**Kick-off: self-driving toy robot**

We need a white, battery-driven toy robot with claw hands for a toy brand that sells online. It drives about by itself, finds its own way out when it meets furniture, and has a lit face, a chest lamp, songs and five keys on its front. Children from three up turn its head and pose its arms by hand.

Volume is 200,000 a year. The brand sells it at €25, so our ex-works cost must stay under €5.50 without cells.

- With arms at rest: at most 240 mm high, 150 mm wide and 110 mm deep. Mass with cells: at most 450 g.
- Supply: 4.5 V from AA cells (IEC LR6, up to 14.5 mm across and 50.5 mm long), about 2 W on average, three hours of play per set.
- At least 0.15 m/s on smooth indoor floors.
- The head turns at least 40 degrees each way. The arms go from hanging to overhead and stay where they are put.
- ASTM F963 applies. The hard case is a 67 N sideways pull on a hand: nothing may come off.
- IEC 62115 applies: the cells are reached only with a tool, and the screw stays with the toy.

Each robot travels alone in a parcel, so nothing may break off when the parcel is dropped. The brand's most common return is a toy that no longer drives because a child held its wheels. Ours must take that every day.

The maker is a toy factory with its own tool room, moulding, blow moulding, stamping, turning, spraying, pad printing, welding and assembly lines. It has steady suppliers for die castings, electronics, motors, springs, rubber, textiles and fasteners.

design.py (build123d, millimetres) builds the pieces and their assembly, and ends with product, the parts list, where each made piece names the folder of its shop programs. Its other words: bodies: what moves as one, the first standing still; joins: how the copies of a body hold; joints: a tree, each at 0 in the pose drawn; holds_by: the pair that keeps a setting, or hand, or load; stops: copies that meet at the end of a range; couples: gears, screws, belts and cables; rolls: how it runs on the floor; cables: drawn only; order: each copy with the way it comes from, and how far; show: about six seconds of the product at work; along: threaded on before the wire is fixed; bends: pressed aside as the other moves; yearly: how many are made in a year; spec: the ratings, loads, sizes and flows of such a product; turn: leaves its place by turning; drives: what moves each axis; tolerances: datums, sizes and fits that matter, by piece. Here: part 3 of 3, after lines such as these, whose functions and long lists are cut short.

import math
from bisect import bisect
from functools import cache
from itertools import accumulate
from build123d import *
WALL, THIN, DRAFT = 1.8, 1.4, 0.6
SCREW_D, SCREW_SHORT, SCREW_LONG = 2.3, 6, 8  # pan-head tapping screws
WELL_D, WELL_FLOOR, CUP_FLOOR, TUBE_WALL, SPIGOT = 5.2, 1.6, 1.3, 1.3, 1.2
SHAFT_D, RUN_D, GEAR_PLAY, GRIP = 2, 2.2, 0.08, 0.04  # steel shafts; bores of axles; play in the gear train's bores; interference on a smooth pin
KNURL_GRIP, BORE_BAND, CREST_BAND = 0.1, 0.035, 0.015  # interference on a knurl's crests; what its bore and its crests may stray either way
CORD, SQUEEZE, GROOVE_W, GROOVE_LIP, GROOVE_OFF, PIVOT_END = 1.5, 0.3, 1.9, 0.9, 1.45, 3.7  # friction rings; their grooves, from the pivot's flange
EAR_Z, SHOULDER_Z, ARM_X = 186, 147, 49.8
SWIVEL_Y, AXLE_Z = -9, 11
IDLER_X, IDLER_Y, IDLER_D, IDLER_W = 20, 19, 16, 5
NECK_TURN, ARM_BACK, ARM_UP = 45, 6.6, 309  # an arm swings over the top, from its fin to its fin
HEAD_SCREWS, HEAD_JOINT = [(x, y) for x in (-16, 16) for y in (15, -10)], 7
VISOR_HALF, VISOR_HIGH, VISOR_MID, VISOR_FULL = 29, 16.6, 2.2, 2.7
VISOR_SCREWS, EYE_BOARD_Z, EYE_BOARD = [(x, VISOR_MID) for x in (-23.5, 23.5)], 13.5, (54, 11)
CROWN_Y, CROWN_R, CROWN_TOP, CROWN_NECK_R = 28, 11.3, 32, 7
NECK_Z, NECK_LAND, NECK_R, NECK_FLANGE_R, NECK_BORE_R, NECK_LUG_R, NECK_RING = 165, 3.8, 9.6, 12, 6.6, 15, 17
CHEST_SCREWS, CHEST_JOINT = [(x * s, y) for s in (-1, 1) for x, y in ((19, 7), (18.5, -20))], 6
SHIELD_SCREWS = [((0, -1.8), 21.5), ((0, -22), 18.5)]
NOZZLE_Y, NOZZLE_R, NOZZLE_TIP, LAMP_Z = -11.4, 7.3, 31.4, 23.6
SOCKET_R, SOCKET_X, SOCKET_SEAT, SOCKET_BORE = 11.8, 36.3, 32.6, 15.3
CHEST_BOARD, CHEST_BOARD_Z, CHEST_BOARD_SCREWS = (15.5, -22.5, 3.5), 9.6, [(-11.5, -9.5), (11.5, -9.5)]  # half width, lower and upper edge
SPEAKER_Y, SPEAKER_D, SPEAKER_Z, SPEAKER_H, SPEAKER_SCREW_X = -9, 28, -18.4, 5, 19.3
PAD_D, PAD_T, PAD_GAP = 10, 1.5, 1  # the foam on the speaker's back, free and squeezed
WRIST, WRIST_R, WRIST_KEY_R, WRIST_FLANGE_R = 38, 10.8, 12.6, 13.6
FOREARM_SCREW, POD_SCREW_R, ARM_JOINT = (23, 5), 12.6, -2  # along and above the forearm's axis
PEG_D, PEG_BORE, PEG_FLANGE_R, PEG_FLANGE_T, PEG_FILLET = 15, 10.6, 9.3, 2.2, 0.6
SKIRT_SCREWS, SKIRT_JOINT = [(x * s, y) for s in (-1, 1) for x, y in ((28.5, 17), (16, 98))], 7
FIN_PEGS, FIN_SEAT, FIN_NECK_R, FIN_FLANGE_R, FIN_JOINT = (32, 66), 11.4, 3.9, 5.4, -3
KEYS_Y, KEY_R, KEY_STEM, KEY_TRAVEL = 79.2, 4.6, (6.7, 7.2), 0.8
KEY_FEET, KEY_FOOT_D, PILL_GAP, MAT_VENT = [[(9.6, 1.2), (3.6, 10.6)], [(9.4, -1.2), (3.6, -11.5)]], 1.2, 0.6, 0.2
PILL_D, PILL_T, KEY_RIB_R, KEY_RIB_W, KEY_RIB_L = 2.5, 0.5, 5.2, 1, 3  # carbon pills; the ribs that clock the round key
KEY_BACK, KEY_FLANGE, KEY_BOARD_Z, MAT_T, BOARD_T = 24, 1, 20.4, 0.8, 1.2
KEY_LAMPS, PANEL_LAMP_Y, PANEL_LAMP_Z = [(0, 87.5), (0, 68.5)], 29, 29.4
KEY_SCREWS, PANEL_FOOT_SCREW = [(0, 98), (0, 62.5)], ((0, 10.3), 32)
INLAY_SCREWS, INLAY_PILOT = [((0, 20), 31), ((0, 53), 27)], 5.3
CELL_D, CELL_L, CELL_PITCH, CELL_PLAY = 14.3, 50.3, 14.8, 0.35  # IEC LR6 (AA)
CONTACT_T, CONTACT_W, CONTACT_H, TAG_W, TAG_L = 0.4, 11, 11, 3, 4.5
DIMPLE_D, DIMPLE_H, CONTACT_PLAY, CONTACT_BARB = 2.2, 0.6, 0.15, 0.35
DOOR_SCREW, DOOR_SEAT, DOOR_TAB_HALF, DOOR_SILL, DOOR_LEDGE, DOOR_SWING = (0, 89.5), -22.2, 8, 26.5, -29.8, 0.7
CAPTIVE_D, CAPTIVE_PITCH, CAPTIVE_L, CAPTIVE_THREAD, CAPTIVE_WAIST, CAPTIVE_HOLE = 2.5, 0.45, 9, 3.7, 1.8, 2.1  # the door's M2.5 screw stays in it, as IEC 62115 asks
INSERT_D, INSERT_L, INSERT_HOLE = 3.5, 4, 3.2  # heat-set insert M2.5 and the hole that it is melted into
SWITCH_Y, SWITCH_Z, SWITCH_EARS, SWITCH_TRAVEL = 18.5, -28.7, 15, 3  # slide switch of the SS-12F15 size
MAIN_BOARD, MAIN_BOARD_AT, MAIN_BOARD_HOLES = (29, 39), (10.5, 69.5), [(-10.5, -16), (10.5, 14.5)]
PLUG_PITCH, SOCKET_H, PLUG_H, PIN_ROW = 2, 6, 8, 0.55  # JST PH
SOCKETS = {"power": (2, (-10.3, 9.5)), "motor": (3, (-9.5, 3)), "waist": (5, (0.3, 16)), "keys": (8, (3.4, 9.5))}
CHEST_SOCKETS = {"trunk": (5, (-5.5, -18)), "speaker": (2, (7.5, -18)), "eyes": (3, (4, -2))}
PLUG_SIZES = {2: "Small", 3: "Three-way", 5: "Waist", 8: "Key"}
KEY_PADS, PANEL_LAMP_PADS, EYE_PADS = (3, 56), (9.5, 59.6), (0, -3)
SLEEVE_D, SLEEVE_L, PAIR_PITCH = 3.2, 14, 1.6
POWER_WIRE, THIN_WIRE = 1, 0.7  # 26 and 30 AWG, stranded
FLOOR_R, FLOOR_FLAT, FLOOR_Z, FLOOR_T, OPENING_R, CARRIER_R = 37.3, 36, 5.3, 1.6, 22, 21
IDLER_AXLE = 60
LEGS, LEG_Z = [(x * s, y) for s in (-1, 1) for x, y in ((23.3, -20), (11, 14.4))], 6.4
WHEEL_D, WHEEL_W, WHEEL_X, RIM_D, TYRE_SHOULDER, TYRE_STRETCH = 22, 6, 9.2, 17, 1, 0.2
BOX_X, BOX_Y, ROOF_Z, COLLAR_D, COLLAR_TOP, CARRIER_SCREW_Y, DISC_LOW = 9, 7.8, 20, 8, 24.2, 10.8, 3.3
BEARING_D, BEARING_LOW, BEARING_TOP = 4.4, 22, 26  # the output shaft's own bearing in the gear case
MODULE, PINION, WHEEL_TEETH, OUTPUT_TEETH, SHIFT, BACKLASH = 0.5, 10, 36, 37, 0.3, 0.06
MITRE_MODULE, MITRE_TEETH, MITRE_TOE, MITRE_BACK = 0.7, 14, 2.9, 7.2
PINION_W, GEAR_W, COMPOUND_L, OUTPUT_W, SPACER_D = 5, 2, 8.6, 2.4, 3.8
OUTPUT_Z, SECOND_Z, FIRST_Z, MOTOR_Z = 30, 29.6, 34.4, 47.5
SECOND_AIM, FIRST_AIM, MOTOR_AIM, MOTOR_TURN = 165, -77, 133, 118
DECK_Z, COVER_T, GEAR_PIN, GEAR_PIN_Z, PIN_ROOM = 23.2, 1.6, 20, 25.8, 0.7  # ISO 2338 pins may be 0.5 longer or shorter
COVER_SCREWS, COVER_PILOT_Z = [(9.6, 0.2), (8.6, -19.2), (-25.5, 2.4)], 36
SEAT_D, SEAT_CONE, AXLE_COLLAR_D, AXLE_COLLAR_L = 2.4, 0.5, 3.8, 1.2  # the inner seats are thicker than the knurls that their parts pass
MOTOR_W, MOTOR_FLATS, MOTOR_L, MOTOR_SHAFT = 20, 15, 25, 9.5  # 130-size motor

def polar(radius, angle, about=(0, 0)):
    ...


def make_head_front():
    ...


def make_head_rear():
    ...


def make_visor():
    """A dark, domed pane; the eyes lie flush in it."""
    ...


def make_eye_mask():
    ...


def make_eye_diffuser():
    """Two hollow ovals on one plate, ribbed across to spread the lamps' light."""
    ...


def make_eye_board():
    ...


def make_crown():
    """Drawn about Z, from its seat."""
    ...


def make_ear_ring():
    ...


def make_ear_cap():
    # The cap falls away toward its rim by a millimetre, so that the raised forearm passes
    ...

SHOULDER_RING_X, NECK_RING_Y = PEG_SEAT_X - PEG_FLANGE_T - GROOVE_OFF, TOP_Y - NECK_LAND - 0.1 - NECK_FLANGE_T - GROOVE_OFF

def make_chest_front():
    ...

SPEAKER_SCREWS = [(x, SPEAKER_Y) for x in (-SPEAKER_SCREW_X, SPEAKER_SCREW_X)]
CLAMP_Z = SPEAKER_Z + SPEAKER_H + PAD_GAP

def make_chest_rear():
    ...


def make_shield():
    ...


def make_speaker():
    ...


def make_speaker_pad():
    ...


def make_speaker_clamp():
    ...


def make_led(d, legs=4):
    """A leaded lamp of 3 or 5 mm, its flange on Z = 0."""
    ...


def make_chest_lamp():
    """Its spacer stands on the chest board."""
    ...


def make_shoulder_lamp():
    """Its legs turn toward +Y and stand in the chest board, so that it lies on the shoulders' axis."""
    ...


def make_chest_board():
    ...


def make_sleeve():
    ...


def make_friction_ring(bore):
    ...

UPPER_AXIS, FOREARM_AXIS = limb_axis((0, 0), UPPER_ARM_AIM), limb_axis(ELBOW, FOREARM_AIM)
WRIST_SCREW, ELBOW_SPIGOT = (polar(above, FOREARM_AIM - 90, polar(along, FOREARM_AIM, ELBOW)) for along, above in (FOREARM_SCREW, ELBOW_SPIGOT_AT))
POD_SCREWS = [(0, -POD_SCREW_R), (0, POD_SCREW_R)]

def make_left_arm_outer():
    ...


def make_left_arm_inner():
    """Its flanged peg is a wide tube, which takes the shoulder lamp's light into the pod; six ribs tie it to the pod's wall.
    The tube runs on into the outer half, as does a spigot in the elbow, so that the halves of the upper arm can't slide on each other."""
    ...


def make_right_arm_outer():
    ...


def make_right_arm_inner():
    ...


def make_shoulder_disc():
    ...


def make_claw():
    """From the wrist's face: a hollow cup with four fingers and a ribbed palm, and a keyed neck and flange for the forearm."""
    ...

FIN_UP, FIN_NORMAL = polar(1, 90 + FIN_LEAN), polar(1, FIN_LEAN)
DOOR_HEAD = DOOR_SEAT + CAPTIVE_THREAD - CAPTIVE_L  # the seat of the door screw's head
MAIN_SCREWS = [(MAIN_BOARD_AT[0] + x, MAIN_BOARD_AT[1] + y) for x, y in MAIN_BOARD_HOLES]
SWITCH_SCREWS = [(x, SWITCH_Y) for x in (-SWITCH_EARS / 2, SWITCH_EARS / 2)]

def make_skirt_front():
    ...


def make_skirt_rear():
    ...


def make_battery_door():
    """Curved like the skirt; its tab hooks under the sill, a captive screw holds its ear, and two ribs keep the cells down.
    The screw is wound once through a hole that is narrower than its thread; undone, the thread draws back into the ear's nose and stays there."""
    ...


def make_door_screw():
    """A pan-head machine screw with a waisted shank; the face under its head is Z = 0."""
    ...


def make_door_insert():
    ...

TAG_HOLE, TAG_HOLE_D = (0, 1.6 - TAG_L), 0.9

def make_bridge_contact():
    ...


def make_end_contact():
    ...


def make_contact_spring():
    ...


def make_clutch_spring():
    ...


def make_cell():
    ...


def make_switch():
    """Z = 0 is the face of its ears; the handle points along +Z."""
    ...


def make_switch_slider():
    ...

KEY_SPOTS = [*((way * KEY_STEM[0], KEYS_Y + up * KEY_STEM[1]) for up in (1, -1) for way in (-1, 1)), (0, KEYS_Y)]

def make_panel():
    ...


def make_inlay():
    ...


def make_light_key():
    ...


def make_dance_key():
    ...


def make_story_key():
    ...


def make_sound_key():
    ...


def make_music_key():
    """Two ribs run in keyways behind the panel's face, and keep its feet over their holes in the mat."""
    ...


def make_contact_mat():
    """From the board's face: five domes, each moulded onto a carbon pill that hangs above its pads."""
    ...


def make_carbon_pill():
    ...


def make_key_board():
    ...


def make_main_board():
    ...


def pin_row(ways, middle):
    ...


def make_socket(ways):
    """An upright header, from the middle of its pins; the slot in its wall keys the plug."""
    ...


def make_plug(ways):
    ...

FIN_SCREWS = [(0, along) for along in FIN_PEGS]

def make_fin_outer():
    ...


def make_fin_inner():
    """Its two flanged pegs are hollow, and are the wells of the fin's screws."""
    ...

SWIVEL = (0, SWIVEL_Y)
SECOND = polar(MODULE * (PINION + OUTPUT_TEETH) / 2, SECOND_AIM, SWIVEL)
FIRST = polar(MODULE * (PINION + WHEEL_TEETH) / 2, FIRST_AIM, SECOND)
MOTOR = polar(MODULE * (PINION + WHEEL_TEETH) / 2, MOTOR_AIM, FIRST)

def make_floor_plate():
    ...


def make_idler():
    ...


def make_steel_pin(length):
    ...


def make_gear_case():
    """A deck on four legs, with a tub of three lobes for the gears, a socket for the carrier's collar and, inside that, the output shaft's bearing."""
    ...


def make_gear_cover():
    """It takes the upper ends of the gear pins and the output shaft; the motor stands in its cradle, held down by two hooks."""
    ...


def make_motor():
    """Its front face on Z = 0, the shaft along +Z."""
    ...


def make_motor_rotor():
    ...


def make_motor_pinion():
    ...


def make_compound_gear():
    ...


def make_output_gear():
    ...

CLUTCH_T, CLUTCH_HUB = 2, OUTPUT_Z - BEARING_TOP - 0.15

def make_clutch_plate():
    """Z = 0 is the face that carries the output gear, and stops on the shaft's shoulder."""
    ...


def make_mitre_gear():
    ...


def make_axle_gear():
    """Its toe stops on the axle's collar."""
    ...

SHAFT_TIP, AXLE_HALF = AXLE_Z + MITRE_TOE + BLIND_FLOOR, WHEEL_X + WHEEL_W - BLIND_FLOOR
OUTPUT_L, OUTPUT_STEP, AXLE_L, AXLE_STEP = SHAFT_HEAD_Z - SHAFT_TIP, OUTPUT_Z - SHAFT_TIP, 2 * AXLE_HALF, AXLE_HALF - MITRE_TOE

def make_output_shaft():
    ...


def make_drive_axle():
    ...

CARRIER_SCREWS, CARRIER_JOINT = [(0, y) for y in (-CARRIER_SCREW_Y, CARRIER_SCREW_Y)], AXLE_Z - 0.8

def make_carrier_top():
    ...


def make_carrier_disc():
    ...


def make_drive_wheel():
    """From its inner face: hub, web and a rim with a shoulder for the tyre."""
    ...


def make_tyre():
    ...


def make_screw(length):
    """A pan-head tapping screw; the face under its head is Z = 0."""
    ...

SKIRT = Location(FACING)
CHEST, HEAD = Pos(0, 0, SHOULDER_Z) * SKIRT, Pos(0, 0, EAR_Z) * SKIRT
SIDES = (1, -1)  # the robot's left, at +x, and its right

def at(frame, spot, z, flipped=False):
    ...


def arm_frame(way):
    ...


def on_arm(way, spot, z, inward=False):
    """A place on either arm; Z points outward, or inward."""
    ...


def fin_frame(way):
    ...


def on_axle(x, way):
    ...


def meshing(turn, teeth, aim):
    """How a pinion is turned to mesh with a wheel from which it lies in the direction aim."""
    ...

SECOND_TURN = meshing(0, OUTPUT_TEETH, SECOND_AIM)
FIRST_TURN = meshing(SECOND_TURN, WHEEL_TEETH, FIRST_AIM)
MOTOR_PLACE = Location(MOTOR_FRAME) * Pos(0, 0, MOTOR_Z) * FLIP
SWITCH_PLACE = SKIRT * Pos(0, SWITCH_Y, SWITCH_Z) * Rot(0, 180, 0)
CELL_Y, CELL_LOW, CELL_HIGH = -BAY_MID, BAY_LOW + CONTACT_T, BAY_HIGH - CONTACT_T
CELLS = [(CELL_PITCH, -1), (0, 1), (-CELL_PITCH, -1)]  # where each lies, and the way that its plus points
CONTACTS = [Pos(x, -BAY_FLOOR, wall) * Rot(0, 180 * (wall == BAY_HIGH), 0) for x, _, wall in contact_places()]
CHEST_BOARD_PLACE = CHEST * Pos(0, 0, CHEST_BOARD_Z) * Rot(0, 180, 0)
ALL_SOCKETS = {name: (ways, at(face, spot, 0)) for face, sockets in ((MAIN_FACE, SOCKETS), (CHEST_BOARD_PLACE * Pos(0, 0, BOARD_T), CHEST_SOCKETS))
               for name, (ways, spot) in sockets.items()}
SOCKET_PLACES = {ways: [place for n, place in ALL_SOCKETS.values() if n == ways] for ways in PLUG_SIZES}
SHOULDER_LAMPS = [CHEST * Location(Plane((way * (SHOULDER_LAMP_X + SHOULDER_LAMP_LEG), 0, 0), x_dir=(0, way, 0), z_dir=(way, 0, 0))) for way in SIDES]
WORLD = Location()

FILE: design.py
# Each set of screws: its name, and the places of the heads' seats.
LONG_SCREWS = {
    "head": [at(HEAD, s, HEAD_JOINT - WELL_FLOOR, True) for s in HEAD_SCREWS],
    "visor": [at(HEAD, s, EYE_BOARD_Z - BOARD_T, True) for s in VISOR_SCREWS],
    "chest": [at(CHEST, s, CHEST_JOINT - WELL_FLOOR, True) for s in CHEST_SCREWS],
    "speaker": [at(CHEST, s, CLAMP_Z + WALL) for s in SPEAKER_SCREWS],
    "skirt": [at(SKIRT, s, SKIRT_JOINT - WELL_FLOOR, True) for s in SKIRT_SCREWS],
    "keys": [at(SKIRT, s, KEY_BOARD_Z - BOARD_T, True) for s in KEY_SCREWS],
    **{f"arm {way}": [on_arm(way, s, ARM_JOINT - WELL_FLOOR, inward=True) for s in (WRIST_SCREW, *POD_SCREWS)] for way in SIDES},
    **{f"fin {way}": [at(fin_frame(way), s, FIN_JOINT - WELL_FLOOR, True) for s in FIN_SCREWS] for way in SIDES},
    "legs": [at(WORLD, s, FLOOR_Z, True) for s in LEGS],
    "cover": [at(WORLD, s, MOTOR_Z) for s in COVER_SCREWS],
    "carrier": [at(Pos(*SWIVEL), s, CARRIER_JOINT - WELL_FLOOR, True) for s in CARRIER_SCREWS],
}
SHORT_SCREWS = {
    "shield": [at(CHEST, s, face - CUP_FLOOR, True) for s, face in SHIELD_SCREWS],
    "inlay": [at(SKIRT, s, face - CUP_FLOOR, True) for s, face in INLAY_SCREWS],
    "panel": [at(SKIRT, PANEL_FOOT_SCREW[0], PANEL_FOOT_SCREW[1] - THIN, True)],
    "main": [at(SKIRT, s, BOARD_T) for s in MAIN_SCREWS],
    "switch": [at(SKIRT, s, SWITCH_Z + 0.4) for s in SWITCH_SCREWS],
    "chest board": [at(CHEST, s, CHEST_BOARD_Z - BOARD_T, True) for s in CHEST_BOARD_SCREWS],
}


def screws(name):
    """The names of the copies in one set of screws."""
    piece, sets = ("Long screw", LONG_SCREWS) if name in LONG_SCREWS else ("Short screw", SHORT_SCREWS)
    owners = [key for key, places in sets.items() for _ in places]
    return [f"{piece}-{k + 1}" for k, key in enumerate(owners) if key == name]


def copies(piece, places):
    return [place * piece for place in places]


if __name__ == "__main__":
    assembly = Compound(children=[
        SKIRT * make_skirt_front(),  # Skirt front-1
        SKIRT * make_skirt_rear(),  # Skirt rear-1
        *copies(make_fin_outer(), map(fin_frame, SIDES)),  # Fin outer
        *copies(make_fin_inner(), map(fin_frame, SIDES)),  # Fin inner
        SKIRT * make_panel(),  # Panel-1
        SKIRT * make_inlay(),  # Inlay-1
        SKIRT * make_light_key(),  # Light key-1
        SKIRT * make_dance_key(),  # Dance key-1
        SKIRT * make_story_key(),  # Story key-1
        SKIRT * make_sound_key(),  # Sound key-1
        SKIRT * make_music_key(),  # Music key-1
        at(SKIRT, (0, 0), KEY_BOARD_Z) * make_contact_mat(),  # Contact mat-1
        *copies(make_carbon_pill(), [at(SKIRT, spot, KEY_BOARD_Z + PILL_GAP) for spot in KEY_SPOTS]),  # Carbon pill
        at(SKIRT, (0, 0), KEY_BOARD_Z - BOARD_T) * make_key_board(),  # Key board-1
        at(SKIRT, (0, PANEL_LAMP_Y), PANEL_LAMP_Z) * Rot(0, 0, 90) * make_led(3),  # Panel lamp-1
        at(SKIRT, MAIN_BOARD_AT, 0) * make_main_board(),  # Main board-1
        *copies(make_socket(2), SOCKET_PLACES[2]),  # Small socket
        *copies(make_plug(2), SOCKET_PLACES[2]),  # Small plug
        *copies(make_socket(3), SOCKET_PLACES[3]),  # Three-way socket
        *copies(make_plug(3), SOCKET_PLACES[3]),  # Three-way plug
        *copies(make_socket(5), SOCKET_PLACES[5]),  # Waist socket
        *copies(make_plug(5), SOCKET_PLACES[5]),  # Waist plug
        *copies(make_socket(8), SOCKET_PLACES[8]),  # Key socket
        *copies(make_plug(8), SOCKET_PLACES[8]),  # Key plug
        SWITCH_PLACE * make_switch(),  # Switch-1
        SWITCH_PLACE * Pos(-SWITCH_TRAVEL / 2, 0, 0) * make_switch_slider(),  # Switch slider-1
        SKIRT * make_battery_door(),  # Battery door-1
        at(SKIRT, DOOR_SCREW, DOOR_HEAD, True) * make_door_screw(),  # Door screw-1
        at(SKIRT, DOOR_SCREW, DOOR_SEAT, True) * make_door_insert(),  # Door insert-1
        *copies(make_end_contact(), CONTACTS[:2]),  # End contact
        *copies(make_bridge_contact(), CONTACTS[2:]),  # Bridge contact
        *copies(make_contact_spring(), [Pos(x, CELL_Y, CELL_LOW + (DIMPLE_H + CELL_L) * (way < 0)) for x, way in CELLS]),  # Contact spring
        *copies(make_cell(), [at(WORLD, (x, CELL_Y), CELL_HIGH - DIMPLE_H - CELL_L if way > 0 else CELL_LOW + DIMPLE_H + CELL_L, way < 0) for x, way in CELLS]),  # Cell
        WORLD * make_floor_plate(),  # Floor plate-1
        *copies(make_idler(), [Pos(way * IDLER_X, IDLER_Y, IDLER_D / 2) * Rot(0, 90, 0) for way in SIDES]),  # Idler
        Pos(-IDLER_AXLE / 2, IDLER_Y, IDLER_D / 2) * Rot(0, 90, 0) * make_steel_pin(IDLER_AXLE),  # Idler axle-1
        WORLD * make_gear_case(),  # Gear case-1
        WORLD * make_gear_cover(),  # Gear cover-1
        MOTOR_PLACE * make_motor(),  # Motor-1
        MOTOR_PLACE * make_motor_rotor(),  # Motor rotor-1
        Pos(*MOTOR, MOTOR_Z - MOTOR_SHAFT) * Rot(0, 0, meshing(FIRST_TURN, WHEEL_TEETH, MOTOR_AIM)) * make_motor_pinion(),  # Motor pinion-1
        *copies(make_steel_pin(GEAR_PIN), [Pos(*spot, GEAR_PIN_Z) for spot in (FIRST, SECOND)]),  # Gear pin
        *copies(make_compound_gear(), [Pos(*FIRST, FIRST_Z) * Rot(0, 0, FIRST_TURN), Pos(*SECOND, SECOND_Z) * Rot(0, 0, SECOND_TURN)]),  # Compound gear
        Pos(*SWIVEL, OUTPUT_Z) * make_output_gear(),  # Output gear-1
        Pos(*SWIVEL, OUTPUT_Z) * make_clutch_plate(),  # Clutch plate-1
        Pos(*SWIVEL, OUTPUT_Z + OUTPUT_W) * make_clutch_spring(),  # Clutch spring-1
        Pos(*SWIVEL, SHAFT_TIP) * make_output_shaft(),  # Output shaft-1
        Pos(*SWIVEL, AXLE_Z) * make_mitre_gear(),  # Mitre gear-1
        on_axle(0, 1) * Rot(0, 0, 180 / MITRE_TEETH) * make_axle_gear(),  # Axle gear-1
        Pos(*SWIVEL) * make_carrier_top(),  # Carrier top-1
        Pos(*SWIVEL) * make_carrier_disc(),  # Carrier disc-1
        on_axle(AXLE_HALF, -1) * make_drive_axle(),  # Drive axle-1
        *copies(make_drive_wheel(), [on_axle(way * WHEEL_X, way) for way in SIDES]),  # Drive wheel
        *copies(make_tyre(), [on_axle(way * (WHEEL_X + TYRE_SHOULDER), way) for way in SIDES]),  # Tyre
        CHEST * make_chest_front(),  # Chest front-1
        CHEST * make_chest_rear(),  # Chest rear-1
        CHEST * make_shield(),  # Shield-1
        at(CHEST, (0, NOZZLE_Y), LAMP_Z) * make_chest_lamp(),  # Chest lamp-1
        CHEST_BOARD_PLACE * make_chest_board(),  # Chest board-1
        *copies(make_shoulder_lamp(), SHOULDER_LAMPS),  # Shoulder lamp
        at(CHEST, (0, SPEAKER_Y), SPEAKER_Z) * make_speaker(),  # Speaker-1
        at(CHEST, (0, SPEAKER_Y), SPEAKER_Z + SPEAKER_H) * make_speaker_pad(),  # Speaker pad-1
        at(CHEST, (0, SPEAKER_Y), CLAMP_Z) * make_speaker_clamp(),  # Speaker clamp-1
        HEAD * make_head_front(),  # Head front-1
        HEAD * make_head_rear(),  # Head rear-1
        HEAD * make_visor(),  # Visor-1
        HEAD * make_eye_mask(),  # Eye mask-1
        HEAD * make_eye_diffuser(),  # Eye diffuser-1
        at(HEAD, (0, VISOR_MID), EYE_BOARD_Z - BOARD_T) * make_eye_board(),  # Eye board-1
        Pos(0, 0, EAR_Z + CROWN_Y) * make_crown(),  # Crown-1
        *copies(make_ear_ring(), [Pos(0, 0, EAR_Z) * Rot(0, 90 * way, 0) for way in SIDES]),  # Ear ring
        *copies(make_ear_cap(), [Pos(0, 0, EAR_Z) * Rot(0, 90 * way, 0) for way in SIDES]),  # Ear cap
        Pos(0, 0, SHOULDER_Z + NECK_RING_Y) * make_friction_ring(NECK_RING),  # Neck ring-1
        Pos(0, 0, NECK_Z - NECK_LAND) * make_sleeve(),  # Wire sleeve-1
        arm_frame(1) * make_left_arm_outer(),  # Left arm outer-1
        arm_frame(1) * make_left_arm_inner(),  # Left arm inner-1
        arm_frame(-1) * make_right_arm_outer(),  # Right arm outer-1
        arm_frame(-1) * make_right_arm_inner(),  # Right arm inner-1
        *copies(make_shoulder_disc(), [on_arm(way, (0, 0), 0) for way in SIDES]),  # Shoulder disc
        *copies(make_friction_ring(PEG_D), [on_arm(way, (0, 0), SHOULDER_RING_X - ARM_X) for way in SIDES]),  # Shoulder ring
        *copies(make_claw(), [arm_frame(way) * Location(FOREARM_AXIS) * Pos(0, 0, WRIST) for way in SIDES]),  # Claw
        *copies(make_screw(SCREW_LONG), sum(LONG_SCREWS.values(), [])),  # Long screw
        *copies(make_screw(SCREW_SHORT), sum(SHORT_SCREWS.values(), [])),  # Short screw
    ])


# ---------------------------------------------------------------- product

WHITE, NAVY, BLACK, SMOKE = "#f0f2f8 plastic", "#20244a plastic", "#17181c plastic", "#5a5258 translucent plastic"
NATURAL = "#ece9dc plastic"
KEYS = ["Light key", "Dance key", "Story key", "Sound key", "Music key"]
ARMS = [("left", "Left", 1, 1), ("right", "Right", -1, 2)]
FRONT, REAR, ABOVE, BELOW = [0, -1, 0], [0, 1, 0], [0, 0, 1], [0, 0, -1]
PILLS, CHEST_LAMPS = [f"Carbon pill-{k + 1}" for k in range(len(KEYS))], ["Chest lamp-1", "Shoulder lamp-1", "Shoulder lamp-2"]
MOTOR_NAME, SWITCH_NAME = "130 brushed DC motor 4.5 V 1.5 W 8000 rpm, knurled shaft", "slide switch, ears 15 apart, 30 V 1 A"


def made(material, finish, *names):
    return {name: {"folder": name.lower().replace(" ", "_"), "material": material, "finish": finish} for name in names}


def connectors(part, *names):
    """The copies of the sockets or plugs of these leads."""
    alike = {ways: [name for name, (n, _) in ALL_SOCKETS.items() if n == ways] for ways in PLUG_SIZES}
    return [f"{PLUG_SIZES[ways]} {part}-{alike[ways].index(name) + 1}" for name in names for ways in ALL_SOCKETS[name][:1]]


def put(names, way=None, travel=40):
    names = [names] if isinstance(names, str) else names
    return {"put": names, "from": list(way), "travel": travel} if way else {"put": names}


def group(name, *steps):
    return {"group": name, "steps": list(steps)}


def hinge(name, on, moves, point, axis, **more):
    return {"name": name, "type": "hinge", "on": on, "moves": moves, "at": list(point), "axis": list(axis), **more}


def arm_steps(name, title, way, k):
    inward, outward = [-way, 0, 0], [way, 0, 0]
    return group(f"{name} arm", put(f"{title} arm inner-1"), put(f"Claw-{k}", outward, 20), put(f"{title} arm outer-1", outward, 25),
                 put(f"Shoulder disc-{k}", outward, 15), put(screws(f"arm {way}"), inward, 30), put(f"Shoulder ring-{k}", inward, 10))


def fin_steps(name, way, k):
    outward = [way * FIN_NORMAL[0], 0, FIN_NORMAL[1]]
    return group(f"{name} fin", put(f"Fin inner-{k}"), put(f"Fin outer-{k}", outward, 15), put(screws(f"fin {way}"), [-v for v in outward], 25))


def spot_of(place, x=0.0, y=0.0, z=0.0):
    return (place * Pos(x, y, z)).position

def wire(d, colour, start, between, end, to="body"):
    """start, end: a point and the way that the wire runs there. At the points between, it runs evenly on."""
    points = [Vector(p) for p in (start[0], *between, end[0])]
    ways = [Vector(start[1]), *((b - a).normalized() + (c - b).normalized() for a, b, c in zip(points, points[1:], points[2:])), Vector(end[1])]
    bodies = [to if p.Z > NECK_Z + SLEEVE_L / 2 else "body" for p in points]
    through = [[body, [round(v, 2) for v in p], [round(v, 3) for v in way.normalized()]] for body, p, way in zip(bodies, points, ways)]
    return {"d": d, "finish": f"{colour} plastic", "through": through}


def plug_end(name, k):
    """Where a wire leaves its plug, and the way that it runs there."""
    ways, place = ALL_SOCKETS[name]
    end = spot_of(place, *pin_row(ways, (0, 0))[k], PLUG_H)
    return end, end - spot_of(place, *pin_row(ways, (0, 0))[k])


def switch_lug(x):
    return spot_of(SWITCH_PLACE, x, 0.7, -6.3), BELOW


def contact_tag(k, way):
    return spot_of(CONTACTS[k], *TAG_HOLE, CONTACT_T / 2) + Vector(TAG_W / 2, 0, 0), way


def motor_tag(way):
    return spot_of(MOTOR_PLACE, 7 * way, 0, -MOTOR_L - 2.4), BELOW


def key_pad(row, k):
    return spot_of(SKIRT, *row[k], KEY_BOARD_Z - BOARD_T), FRONT


def slack(plane, radius, start, end, rise):
    """Spare length of a lead, laid in loose turns from one angle to the other."""
    steps = round(abs(end - start) / 60)
    return [plane.from_local_coords((*polar(radius, start + (end - start) * k / steps), rise * k / steps)) for k in range(steps + 1)]


def motor_wire(k, colour):
    """Its turns lie over the motor, and pay out while the two skirt shells lie side by side."""
    way = 2 * k - 1
    turns = slack(Plane((*MOTOR, 91)), 7 - 0.8 * way, -90, MOTOR_TURN - 1200 - 180 * k, -9 - 1.5 * k)
    return wire(POWER_WIRE, colour, plug_end("motor", 2 * k), [(-1 + 4 * k, -14.5, 75), (-2 + 2.5 * k, -16.8 + 0.6 * k, 83), (-7.5 + k, -16.8 + 1.4 * k, 90 + k), *turns], motor_tag(way))


def waist_wire(k, colour):
    """The five run side by side through the waist; a bow under it lets their upper plug be drawn out."""
    side, (end, way) = k - 2, plug_end("trunk", 4 - k)
    bow_points = [(9.5 + 1.7 * side, -13, 89.5), (7 + 1.2 * side, -8, 93.5), (5 + side, 6, 91.5), (3.5 + side, 12, 95.5), (2.5 + side, 8.5, 101), (1.5 + side, 3, 105.5)]
    return wire(THIN_WIRE, colour, plug_end("waist", k), [*bow_points, (1 + side, 2, 112), (4 + 1.6 * side, 4.8, 123.5)], (end, -way))


def speaker_wire(k):
    """Its turns lie in front of the speaker's clamp, and pay out while the chest is open."""
    start, turns = plug_end("speaker", k), slack(Plane((0, 8.4, SHOULDER_Z + SPEAKER_Y), x_dir=(1, 0, 0), z_dir=(0, 1, 0)), 12.4 + 1.1 * k, 160, 760, 1.3)
    pad = spot_of(CHEST, 2.5 - 5 * k, SPEAKER_Y - 10.5, SPEAKER_Z + 3.4)
    return wire(THIN_WIRE, "yellow", start, [(start[0].X - 1, 4, 129.5), *turns, (pad.X + 2, 11.5, 126.5 - k)], (pad, REAR))


def eye_wire(k, colour):
    """A loop under the neck lets the head turn. The eye board faces the other way than the chest board, so the pair takes half a twist in the head."""
    side = PAIR_PITCH * (k - 0.5)
    loop = [(-2.6 - 3 * k, 4 - side, 141.5), (-8.5 - k, 4.6 - side, 135.5 + side), (-14.5 + side, 4.6 - side, 140), (-10, 3.6 - side, 145 + side), (-2.6 - side, 1 - side, 148.5)]
    rise = [*((-side, 0, z) for z in (152.5, 154, 165, 169.5)), (0, 5 + side, 178), (side, -2, 185)]
    x, y = pin_row(2, EYE_PADS)[k]
    return wire(THIN_WIRE, colour, plug_end("eyes", 2 * k), loop + rise, (spot_of(HEAD, x, VISOR_MID + y, EYE_BOARD_Z - BOARD_T), FRONT), "head")


def key_wire(k, colour):
    """The eight gather, and hang in two folds beside the gear case, which pay out while the two skirt shells lie side by side."""
    (top, _), (foot, _) = ends = plug_end("keys", k), key_pad(pin_row(8, KEY_PADS), k)
    side = k - 3.5
    folds = [(3.5, 41), (3.5, 32), (0, 28.5), (-3.5, 32), (-3.5, 39), (-7, 42.5), (-10.5, 39), (-10.5, 32), (-14, 28.5), (-17.5, 32), (-17.2, 38)]
    between = [(12.5 + 1.7 * side, -13.2, top.Z - 4), (16 + side, -10.5, 62), (20 + side, -2.4, 48), *((20.5 + side, y, z) for y, z in folds),
               (16.5 + side, -16, 47 + 0.4 * side), (foot.X + 2.5, -15.4, foot.Z - 3)]
    return wire(THIN_WIRE, colour, ends[0], between, ends[1])


# One rail: 4.5 V from three AA cells, 0.5 A running and 1.3 A with the motor stalled, through the slide switch, the polarity guard Q5 and a 0.75 A resettable fuse.
#   motor, 0.25 A                   MOSFET Q1 with flyback diode; red and black pair, 170 long, from the three-way socket
#   speaker, 8 ohm, 0.4 W at most   bridge amplifier U2; two wires of the waist lead, then a yellow pair, 150 long, from the chest board
#   eye lamps, 30 mA                transistor Q3; waist lead, then a blue and white pair from the chest board through the neck
#   chest and shoulder lamps, 45 mA transistor Q4; waist lead to the chest board, on which they stand
#   five keys                       inputs of the speech chip U1; eight wires, 135 long, to the key board, which also feed its two lamps and the panel lamp (Q4, 45 mA)
CABLES = [
    wire(POWER_WIRE, "red", contact_tag(0, (1, 0, 0)), [(21.5, 6, 26), (19, 16, 23.5), (9, 22, 24.2)], switch_lug(-3)),
    wire(POWER_WIRE, "red", plug_end("power", 0), [(-4.8, -13.2, 78.6), (-9, -8.6, 78.2), (-7, -1, 77.4), (-6, 3.8, 72), (-4, 4, 48), (5, 3.8, 36), (6, 3.8, 30),
                                                   (4, 4.9, 26.7), (1.5, 8.5, 26), (0.4, 14, 26), (0, 19, 25.6)], switch_lug(0)),
    wire(POWER_WIRE, "black", plug_end("power", 1), [(-1.5, -13.6, 82.5), (-6.8, -10, 85), (-7.6, 0.5, 85.2)], contact_tag(1, (-1, 0, 0))),
    *(motor_wire(k, colour) for k, colour in enumerate(("red", "black"))),
    *(key_wire(k, colour) for k, colour in enumerate(("red", "blue", "grey", "grey", "grey", "grey", "grey", "black"))),
    *(wire(THIN_WIRE, colour, (spot_of(SKIRT, *pin_row(2, PANEL_LAMP_PADS)[k], KEY_BOARD_Z), FRONT),
           [(8 + 2 * k, -23.8, 56), (7 + 2 * k, -23.5, 48), (3 + 2 * k, -23.8, 37 - 2.5 * k)],
           (spot_of(SKIRT, 0.25, PANEL_LAMP_Y + 1.25 - 2.5 * k, PANEL_LAMP_Z - 3.4), (-1, -0.3, -0.5))) for k, colour in enumerate(("blue", "white"))),
    *(waist_wire(k, colour) for k, colour in enumerate(("red", "yellow", "yellow", "white", "green"))),
    *(speaker_wire(k) for k in range(2)),
    *(eye_wire(k, colour) for k, colour in enumerate(("blue", "white"))),
]


def held(band, *spots):
    """Knurled seats and their bores, each by a point (radius, height), held within the band either way."""
    return {"features": [{"at": [r, 0, z], "size": [-band, band]} for r, z in spots]}


product = {
    "name": "Smart robot",
    "yearly": 200000,
    "pieces": {
        **made("ABS", WHITE, "Skirt front", "Skirt rear", "Fin outer", "Fin inner", "Inlay", *KEYS, "Battery door", "Chest front", "Chest rear",
               "Speaker clamp", "Head front", "Head rear",
               "Ear cap", "Left arm outer", "Left arm inner", "Right arm outer", "Right arm inner"),
        **made("ABS", BLACK, "Shield", "Eye mask", "Floor plate", "Carrier disc"),
        **made("acetal (POM)", BLACK, "Carrier top", "Drive wheel"),
        **made("PA6", BLACK, "Gear case", "Gear cover"),
        **made("PC", NAVY, "Crown", "Ear ring"),
        **made("PC", "#20244a translucent plastic", "Panel", "Shoulder disc"),
        **made("PC", "#141826 plastic", "Visor"),
        **made("PC", "#2850ff translucent plastic", "Eye diffuser"),
        **made("PC", SMOKE, "Claw"),
        **made("acetal (POM)", NATURAL, "Motor pinion", "Compound gear", "Output gear", "Clutch plate", "Mitre gear", "Axle gear"),
        **made("PP", BLACK, "Idler"),
        **made("TPE", "black rubber", "Tyre"),
        **made("silicone", "light grey rubber", "Contact mat"),
        **made("cold-heading steel C10C", "nickel steel", "Output shaft", "Drive axle"),
        **made("brass C260", "nickel", "End contact", "Bridge contact"),
        **made("spring steel", "nickel steel", "Contact spring", "Clutch spring"),
        **made("FR4", "green", "Main board", "Key board", "Eye board", "Chest board"),
        "Motor": {"bought": MOTOR_NAME, "material": "steel", "finish": "zinc steel", "grams": 17},
        "Motor rotor": {"bought": MOTOR_NAME, "material": "steel", "finish": "steel", "grams": 0.9},
        "Switch": {"bought": SWITCH_NAME, "material": "steel", "finish": "nickel steel", "grams": 1},
        "Switch slider": {"bought": SWITCH_NAME, "material": "PA6", "finish": "black plastic", "grams": 0.2},
        **{f"{size} socket": {"bought": f"header JST B{ways}B-PH-K 2 A", "material": "PA6", "finish": NATURAL, "grams": 0.07 * ways}
           for ways, size in PLUG_SIZES.items()},
        **{f"{size} plug": {"bought": f"plug JST PHR-{ways} 2 A", "material": "PA6", "finish": NATURAL, "grams": 0.08 * ways}
           for ways, size in PLUG_SIZES.items()},
        "Speaker": {"bought": "speaker 28 mm 8 ohm 0.5 W", "material": "steel", "finish": "zinc steel", "grams": 7},
        "Speaker pad": {"bought": f"self-adhesive foam pad {PAD_D} x {PAD_T}", "material": "foam", "finish": "black foam", "grams": 0.02},
        "Carbon pill": {"bought": f"conductive carbon pill {PILL_D} x {PILL_T}, under 100 ohm", "material": "silicone", "finish": "black rubber", "grams": 0.003},
        "Chest lamp": {"bought": f"blue LED 5 mm 20 mA on a {LAMP_Z - CHEST_BOARD_Z:g} mm spacer", "material": "PC", "finish": "#7fb0ff plastic", "grams": 0.4},
        "Shoulder lamp": {"bought": "blue LED 3 mm 20 mA, legs formed at a right angle", "material": "PC", "finish": "#2850ff plastic", "grams": 0.15},
        "Panel lamp": {"bought": "LED 3", "finish": "#2850ff plastic"},
        "Wire sleeve": {"bought": f"PVC sleeve {SLEEVE_D} x {SLEEVE_L}", "material": "PVC", "finish": "black plastic", "grams": 0.1},
        "Cell": {"bought": "CELL AA"},
        "Neck ring": {"bought": f"ORING {NECK_RING}x{CORD}"},
        "Shoulder ring": {"bought": f"ORING {PEG_D}x{CORD}"},
        "Gear pin": {"bought": f"ISO2338 {SHAFT_D}x{GEAR_PIN}"},
        "Idler axle": {"bought": f"toy axle {SHAFT_D} x {IDLER_AXLE}", "material": "steel", "finish": "nickel steel", "grams": 1.5},
        "Door screw": {"bought": f"captive pan-head screw M{CAPTIVE_D} x {CAPTIVE_L}, waisted shank", "material": "steel", "finish": "nickel steel", "grams": 0.4,
                       "threads": [{"male": True, "d": CAPTIVE_D, "pitch": CAPTIVE_PITCH, "from": [0, 0, CAPTIVE_THREAD - CAPTIVE_L], "to": [0, 0, -CAPTIVE_L]}]},
        "Door insert": {"bought": f"INSERT M{CAPTIVE_D}x{INSERT_L}"},
        "Long screw": {"bought": f"TAPPING {SCREW_D}x{SCREW_LONG}"},
        "Short screw": {"bought": f"TAPPING {SCREW_D}x{SCREW_SHORT}"},
    },
    "bodies": {
        "body": ["Skirt front-1"],
        "head": ["Head front-1", "Head rear-1", "Visor-1", "Eye mask-1", "Eye diffuser-1", "Eye board-1", "Crown-1", "Ear ring-1", "Ear ring-2", "Ear cap-1",
                 "Ear cap-2", "Neck ring-1",
                 *screws("head"), *screws("visor")],
        **{f"{name} arm": [f"{title} arm outer-1", f"{title} arm inner-1", *(f"{p}-{k}" for p in ("Shoulder disc", "Shoulder ring", "Claw")), *screws(f"arm {way}")]
           for name, title, way, k in ARMS},
        "carrier": ["Carrier top-1", "Carrier disc-1", *screws("carrier")],
        "axle": ["Drive axle-1", "Axle gear-1", "Drive wheel-1", "Drive wheel-2", "Tyre-1", "Tyre-2"],
        "left idler": ["Idler-1"],
        "right idler": ["Idler-2"],
        "output": ["Output shaft-1", "Output gear-1", "Clutch plate-1", "Clutch spring-1", "Mitre gear-1"],
        "second gear": ["Compound gear-2"],
        "first gear": ["Compound gear-1"],
        "rotor": ["Motor rotor-1", "Motor pinion-1"],
        "slider": ["Switch slider-1"],
        **{key.lower(): [f"{key}-1"] for key in KEYS},
    },
    "joins": [
        ["Motor pinion-1", "Motor rotor-1", "press"], ["Clutch plate-1", "Output shaft-1", "press"], ["Mitre gear-1", "Output shaft-1", "press"],
        ["Axle gear-1", "Drive axle-1", "press"],
        *(join for k in (1, 2) for join in ([f"Drive wheel-{k}", "Drive axle-1", "press"], [f"Tyre-{k}", f"Drive wheel-{k}", "press"])),
        *([f"Gear pin-{k}", "Gear case-1", "press"] for k in (1, 2)), ["Door insert-1", "Skirt rear-1", "press"],
        *([pill, "Contact mat-1", "overmould"] for pill in PILLS), *([lamp, "Chest board-1", "solder"] for lamp in CHEST_LAMPS),
        ["Motor-1", "Gear cover-1", "snap"], ["Panel lamp-1", "Panel-1", "glue"], ["Speaker pad-1", "Speaker-1", "glue"],
        *([f"{piece}-{k}", "Skirt rear-1", "press"] for piece in ("End contact", "Bridge contact") for k in (1, 2)),
        *([socket, board, "solder"] for board, names in (("Main board-1", SOCKETS), ("Chest board-1", CHEST_SOCKETS)) for socket in connectors("socket", *names)),
        *([plug, socket, "press"] for plug, socket in zip(connectors("plug", *ALL_SOCKETS), connectors("socket", *ALL_SOCKETS))),
        ["Contact spring-1", "Bridge contact-1", "solder"], ["Contact spring-2", "Bridge contact-2", "solder"], ["Contact spring-3", "End contact-2", "solder"],
    ],
    "joints": [
        # The mitre gears are a differential. Both wheels are fast on the axle, so while they roll they hold the carrier's heading, and it stays behind
        # the output shaft; when the robot is blocked they skid, and the carrier swivels with the shaft. "swivel" is the shaft's own turn in the body.
        hinge("swivel", "body", "output", (*SWIVEL, BEARING_TOP - 2), ABOVE),
        hinge("carrier", "output", "carrier", (*SWIVEL, ROOF_Z), ABOVE),
        hinge("drive wheel", "carrier", "axle", (*SWIVEL, AXLE_Z), (1, 0, 0)),
        *(hinge(f"{name} idler", "body", f"{name} idler", (way * IDLER_X, IDLER_Y, IDLER_D / 2), (1, 0, 0)) for name, _, way, _ in ARMS),
        hinge("second gear", "body", "second gear", (*SECOND, SECOND_Z + 4), ABOVE),
        hinge("first gear", "body", "first gear", (*FIRST, FIRST_Z + 4), ABOVE),
        hinge("motor", "body", "rotor", (*MOTOR, MOTOR_Z + 10), ABOVE),
        # An arm that is raised beside the face leaves the head 12 degrees toward it; past that, one pushes the other on against its friction ring.
        hinge("neck", "body", "head", (0, 0, NECK_Z - NECK_LAND / 2), ABOVE, range=[-NECK_TURN, NECK_TURN], holds_by=["Neck ring-1", "Chest front-1"]),
        *(hinge(f"{name} shoulder", "body", f"{name} arm", (way * SOCKET_X, 0, SHOULDER_Z), (-1, 0, 0), range=[-ARM_BACK, ARM_UP],
                holds_by=[f"Shoulder ring-{k}", "Chest front-1"])
          for name, _, way, k in ARMS),
        {"name": "power", "type": "slide", "on": "body", "moves": "slider", "at": [0, -SWITCH_Z, SWITCH_Y], "axis": [-1, 0, 0], "range": [0, SWITCH_TRAVEL],
         "holds_by": ["Switch slider-1", "Switch-1"]},
        *({"name": key.lower(), "type": "slide", "on": "body", "moves": key.lower(), "at": [x, -KEY_BACK - 2, z], "axis": REAR,
           "range": [0, KEY_TRAVEL]} for key, (x, z) in zip(KEYS, KEY_SPOTS)),
    ],
    "stops": [
        *({"joint": "neck", "at": end, "between": ["Head front-1", "Chest front-1"]} for end in (-NECK_TURN, NECK_TURN)),
        *({"joint": f"{name} shoulder", "at": -ARM_BACK, "between": [f"{title} arm inner-1", f"Fin outer-{k}"]} for name, title, _, k in ARMS),
        *({"joint": f"{name} shoulder", "at": ARM_UP, "between": [f"Claw-{k}", f"Fin inner-{k}"]} for name, _, _, k in ARMS),
        *({"joint": "power", "at": end, "between": ["Switch slider-1", "Switch-1"]} for end in (0, SWITCH_TRAVEL)),
        *({"joint": key.lower(), "at": end, "between": [f"{key}-1", other]} for key in KEYS for end, other in ((0, "Panel-1"), (KEY_TRAVEL, "Key board-1"))),
    ],
    "bends": [["Contact mat-1", f"{key}-1"] for key in KEYS],
    "couples": [
        {"follows": "carrier", "drive": "drive wheel", "ratio": 1, "between": ["Mitre gear-1", "Axle gear-1"]},
        {"follows": "second gear", "drive": "swivel", "ratio": -OUTPUT_TEETH / PINION, "between": ["Compound gear-2", "Output gear-1"]},
        {"follows": "first gear", "drive": "second gear", "ratio": -WHEEL_TEETH / PINION, "between": ["Compound gear-1", "Compound gear-2"]},
        {"follows": "motor", "drive": "first gear", "ratio": -WHEEL_TEETH / PINION, "between": ["Motor pinion-1", "Compound gear-1"]},
    ],
    # The one motor drives swivel and wheels through 48:1; the clutch slips at the peak. Only the output shaft is listed
    "drives": [{"joint": "swivel", "by": ["Motor-1", "Motor rotor-1"], "rated": 0.024, "peak": 0.036, "speed": 1000}],
    "rolls": {"along": FRONT, "wheels": [["drive wheel", "Tyre-1", "Tyre-2"], ["left idler", "Idler-1"], ["right idler", "Idler-2"]], "driven_by": "drive wheel"},
    "tolerances": {
        "Motor pinion": held(BORE_BAND, (0, PINION_W / 2)),
        "Clutch plate": held(BORE_BAND, (0, -CLUTCH_HUB / 2)),
        "Mitre gear": held(BORE_BAND, (0, MITRE_BACK - 1)),
        "Axle gear": held(BORE_BAND, (0, MITRE_BACK - 1)),
        "Drive wheel": held(BORE_BAND, (0, WHEEL_W / 2)),
        "Output shaft": held(CREST_BAND, (SHAFT_D / 2, 1), (SEAT_D / 2, OUTPUT_STEP - 1)),
        "Drive axle": held(CREST_BAND, (SHAFT_D / 2, 1), (SEAT_D / 2, AXLE_STEP - 1), (SHAFT_D / 2, AXLE_L - 1)),
    },
    "cables": CABLES,
    "order": [
        *(group(f"{name} wheel", put(f"Drive wheel-{k}"), put(f"Tyre-{k}", (way, 0, 0), 10)) for name, _, way, k in ARMS),
        group("axle", put("Drive axle-1"), put("Axle gear-1", (1, 0, 0), 20), put("@left wheel", (1, 0, 0), 10), put("@right wheel", (-1, 0, 0), 10)),
        group("motor", put(["Motor-1", "Motor rotor-1"]), put("Motor pinion-1", BELOW, 10)),
        group("drive", put("Output shaft-1"), put("Clutch spring-1", BELOW, 30), put("Output gear-1", BELOW, 25), put("Clutch plate-1", BELOW, 20),
              put("Gear case-1", BELOW),
              put("Carrier top-1", BELOW, 25), put("Mitre gear-1", BELOW, 15), put("@axle", BELOW, 20), put("Carrier disc-1", BELOW, 20),
              put(screws("carrier"), BELOW, 20),
              put(["Gear pin-1", "Gear pin-2"], ABOVE, 20), put("Compound gear-2", ABOVE, 20), put("Compound gear-1", ABOVE, 20), put("Gear cover-1", ABOVE, 15),
              put(screws("cover"), ABOVE), put("@motor", ABOVE)),
        group("chassis", put("Floor plate-1"), put(["Idler-1", "Idler-2"], ABOVE, 20), put("Idler axle-1", (1, 0, 0), 70), put("@drive", ABOVE, 20),
              put(screws("legs"), BELOW, 15)),
        *(fin_steps(name, way, k) for name, _, way, k in ARMS),
        *(arm_steps(*arm) for arm in ARMS),
        group("panel", put("Panel-1"), put("Inlay-1", FRONT, 15), put(screws("inlay"), REAR, 20), put("Panel lamp-1", REAR, 20)),
        group("upper bridge", put("Bridge contact-1"), put("Contact spring-1", BELOW, 10)),
        group("lower bridge", put("Bridge contact-2"), put("Contact spring-2", ABOVE, 10)),
        group("minus contact", put("End contact-2"), put("Contact spring-3", BELOW, 10)),
        group("mat", put("Contact mat-1"), put(PILLS, REAR, 5)),  # the pills lie in the mould, and come bonded to the mat
        group("skirt front", put("Skirt front-1"), put("@panel", REAR, 45), put(screws("panel"), REAR), *(put(f"{key}-1", REAR) for key in KEYS), put("@mat", REAR),
              put("Key board-1", REAR), put(screws("keys"), REAR), put("@chassis", REAR, 50), put("@left fin", REAR, 30), put("@right fin", REAR, 30)),
        group("main board", put("Main board-1"), put(connectors("socket", *SOCKETS), FRONT, 10)),
        # The plugs go in last, while the two skirt shells lie side by side; the waist lead is laid in the waist's half bore, with its upper plug outside.
        group("skirt rear", put("Skirt rear-1"), put("Door insert-1", REAR, 15), put("End contact-1", REAR), put("@minus contact", REAR), put("@upper bridge", REAR),
              put("@lower bridge", REAR), put(["Switch-1", "Switch slider-1"], FRONT, 50), put(screws("switch"), FRONT, 50), put("@main board", FRONT, 15),
              put(screws("main"), FRONT, 20), put(connectors("plug", *SOCKETS), FRONT, 15)),
        group("left ear", put("Ear cap-1"), put("Ear ring-1", (-1, 0, 0), 10)),
        group("right ear", put("Ear cap-2"), put("Ear ring-2", (1, 0, 0), 10)),
        group("head", put("Head front-1"), put("Eye diffuser-1", FRONT, 15), put("Eye mask-1", FRONT, 15), put("Visor-1", FRONT, 20),
              put("Eye board-1", REAR, 25), put(screws("visor"), REAR, 30),
              put("@left ear", REAR, 20), put("@right ear", REAR, 20), put("Crown-1", REAR, 20), put("Head rear-1", REAR, 25), put(screws("head"), REAR),
              put("Wire sleeve-1", BELOW, 20), put("Neck ring-1", BELOW, 15)),
        group("chest board", put("Chest board-1"), put(connectors("socket", *CHEST_SOCKETS), REAR, 10), put(CHEST_LAMPS[0], FRONT, 10), put(CHEST_LAMPS[1:], REAR, 10)),
        # The chest's front lies on its face; head and arms are pushed into its forks, which hold them.
        group("upper body", put("Chest front-1"), put("Shield-1", FRONT, 20), put(screws("shield"), REAR, 30), put("@chest board", REAR), put(screws("chest board"), REAR, 30),
              put("@head", REAR, 60), put(connectors("plug", "eyes"), REAR, 20), put("@left arm", REAR, 80), put("@right arm", REAR, 80)),
        group("chest rear", put("Chest rear-1"), put("Speaker-1", FRONT), put("Speaker pad-1", FRONT, 25), put("Speaker clamp-1", FRONT, 25), put(screws("speaker"), FRONT, 25)),
        put("@skirt front"), put("@skirt rear", REAR, 60), put(screws("skirt"), REAR, 50),
        put("@upper body", FRONT, 60), put(connectors("plug", "trunk", "speaker"), REAR, 20), put("@chest rear", REAR, 30), put(screws("chest"), REAR),
        put(["Cell-1", "Cell-2", "Cell-3"], REAR),
        {"put": ["Battery door-1"], "turn": {"at": [0, 34, DOOR_SILL], "axis": [-1, 0, 0], "angle": 15}, "path": [[0, 1.5, 4], [0, 30, 10]]},
        put("Door screw-1", REAR, 20),
    ],
    "show": [
        {"move": {"music key": KEY_TRAVEL}, "light": True, "seconds": 0.3},
        {"move": {"music key": 0}, "seconds": 0.3},
        {"move": {"left shoulder": 110, "right shoulder": 50, "neck": 35}, "seconds": 1.2},
        {"move": {"drive wheel": 720, "swivel": -720, "neck": -35}, "seconds": 1.4},
        {"move": {"swivel": -1080, "left shoulder": 30, "right shoulder": 100}, "seconds": 1.4},
        {"move": {"drive wheel": 1260, "swivel": -1620, "left shoulder": 0, "right shoulder": 0, "neck": 0}, "seconds": 1.4},
    ],
    "spec": {"size": [134, 95, 218], "grams": 375, "volts": 4.5, "watts": 2, "run_hours": 3,
             "loads": [{"on": "Claw-1", "newtons": 67, "way": [1, 0, 0]}]},  # the tension test of ASTM F963
}
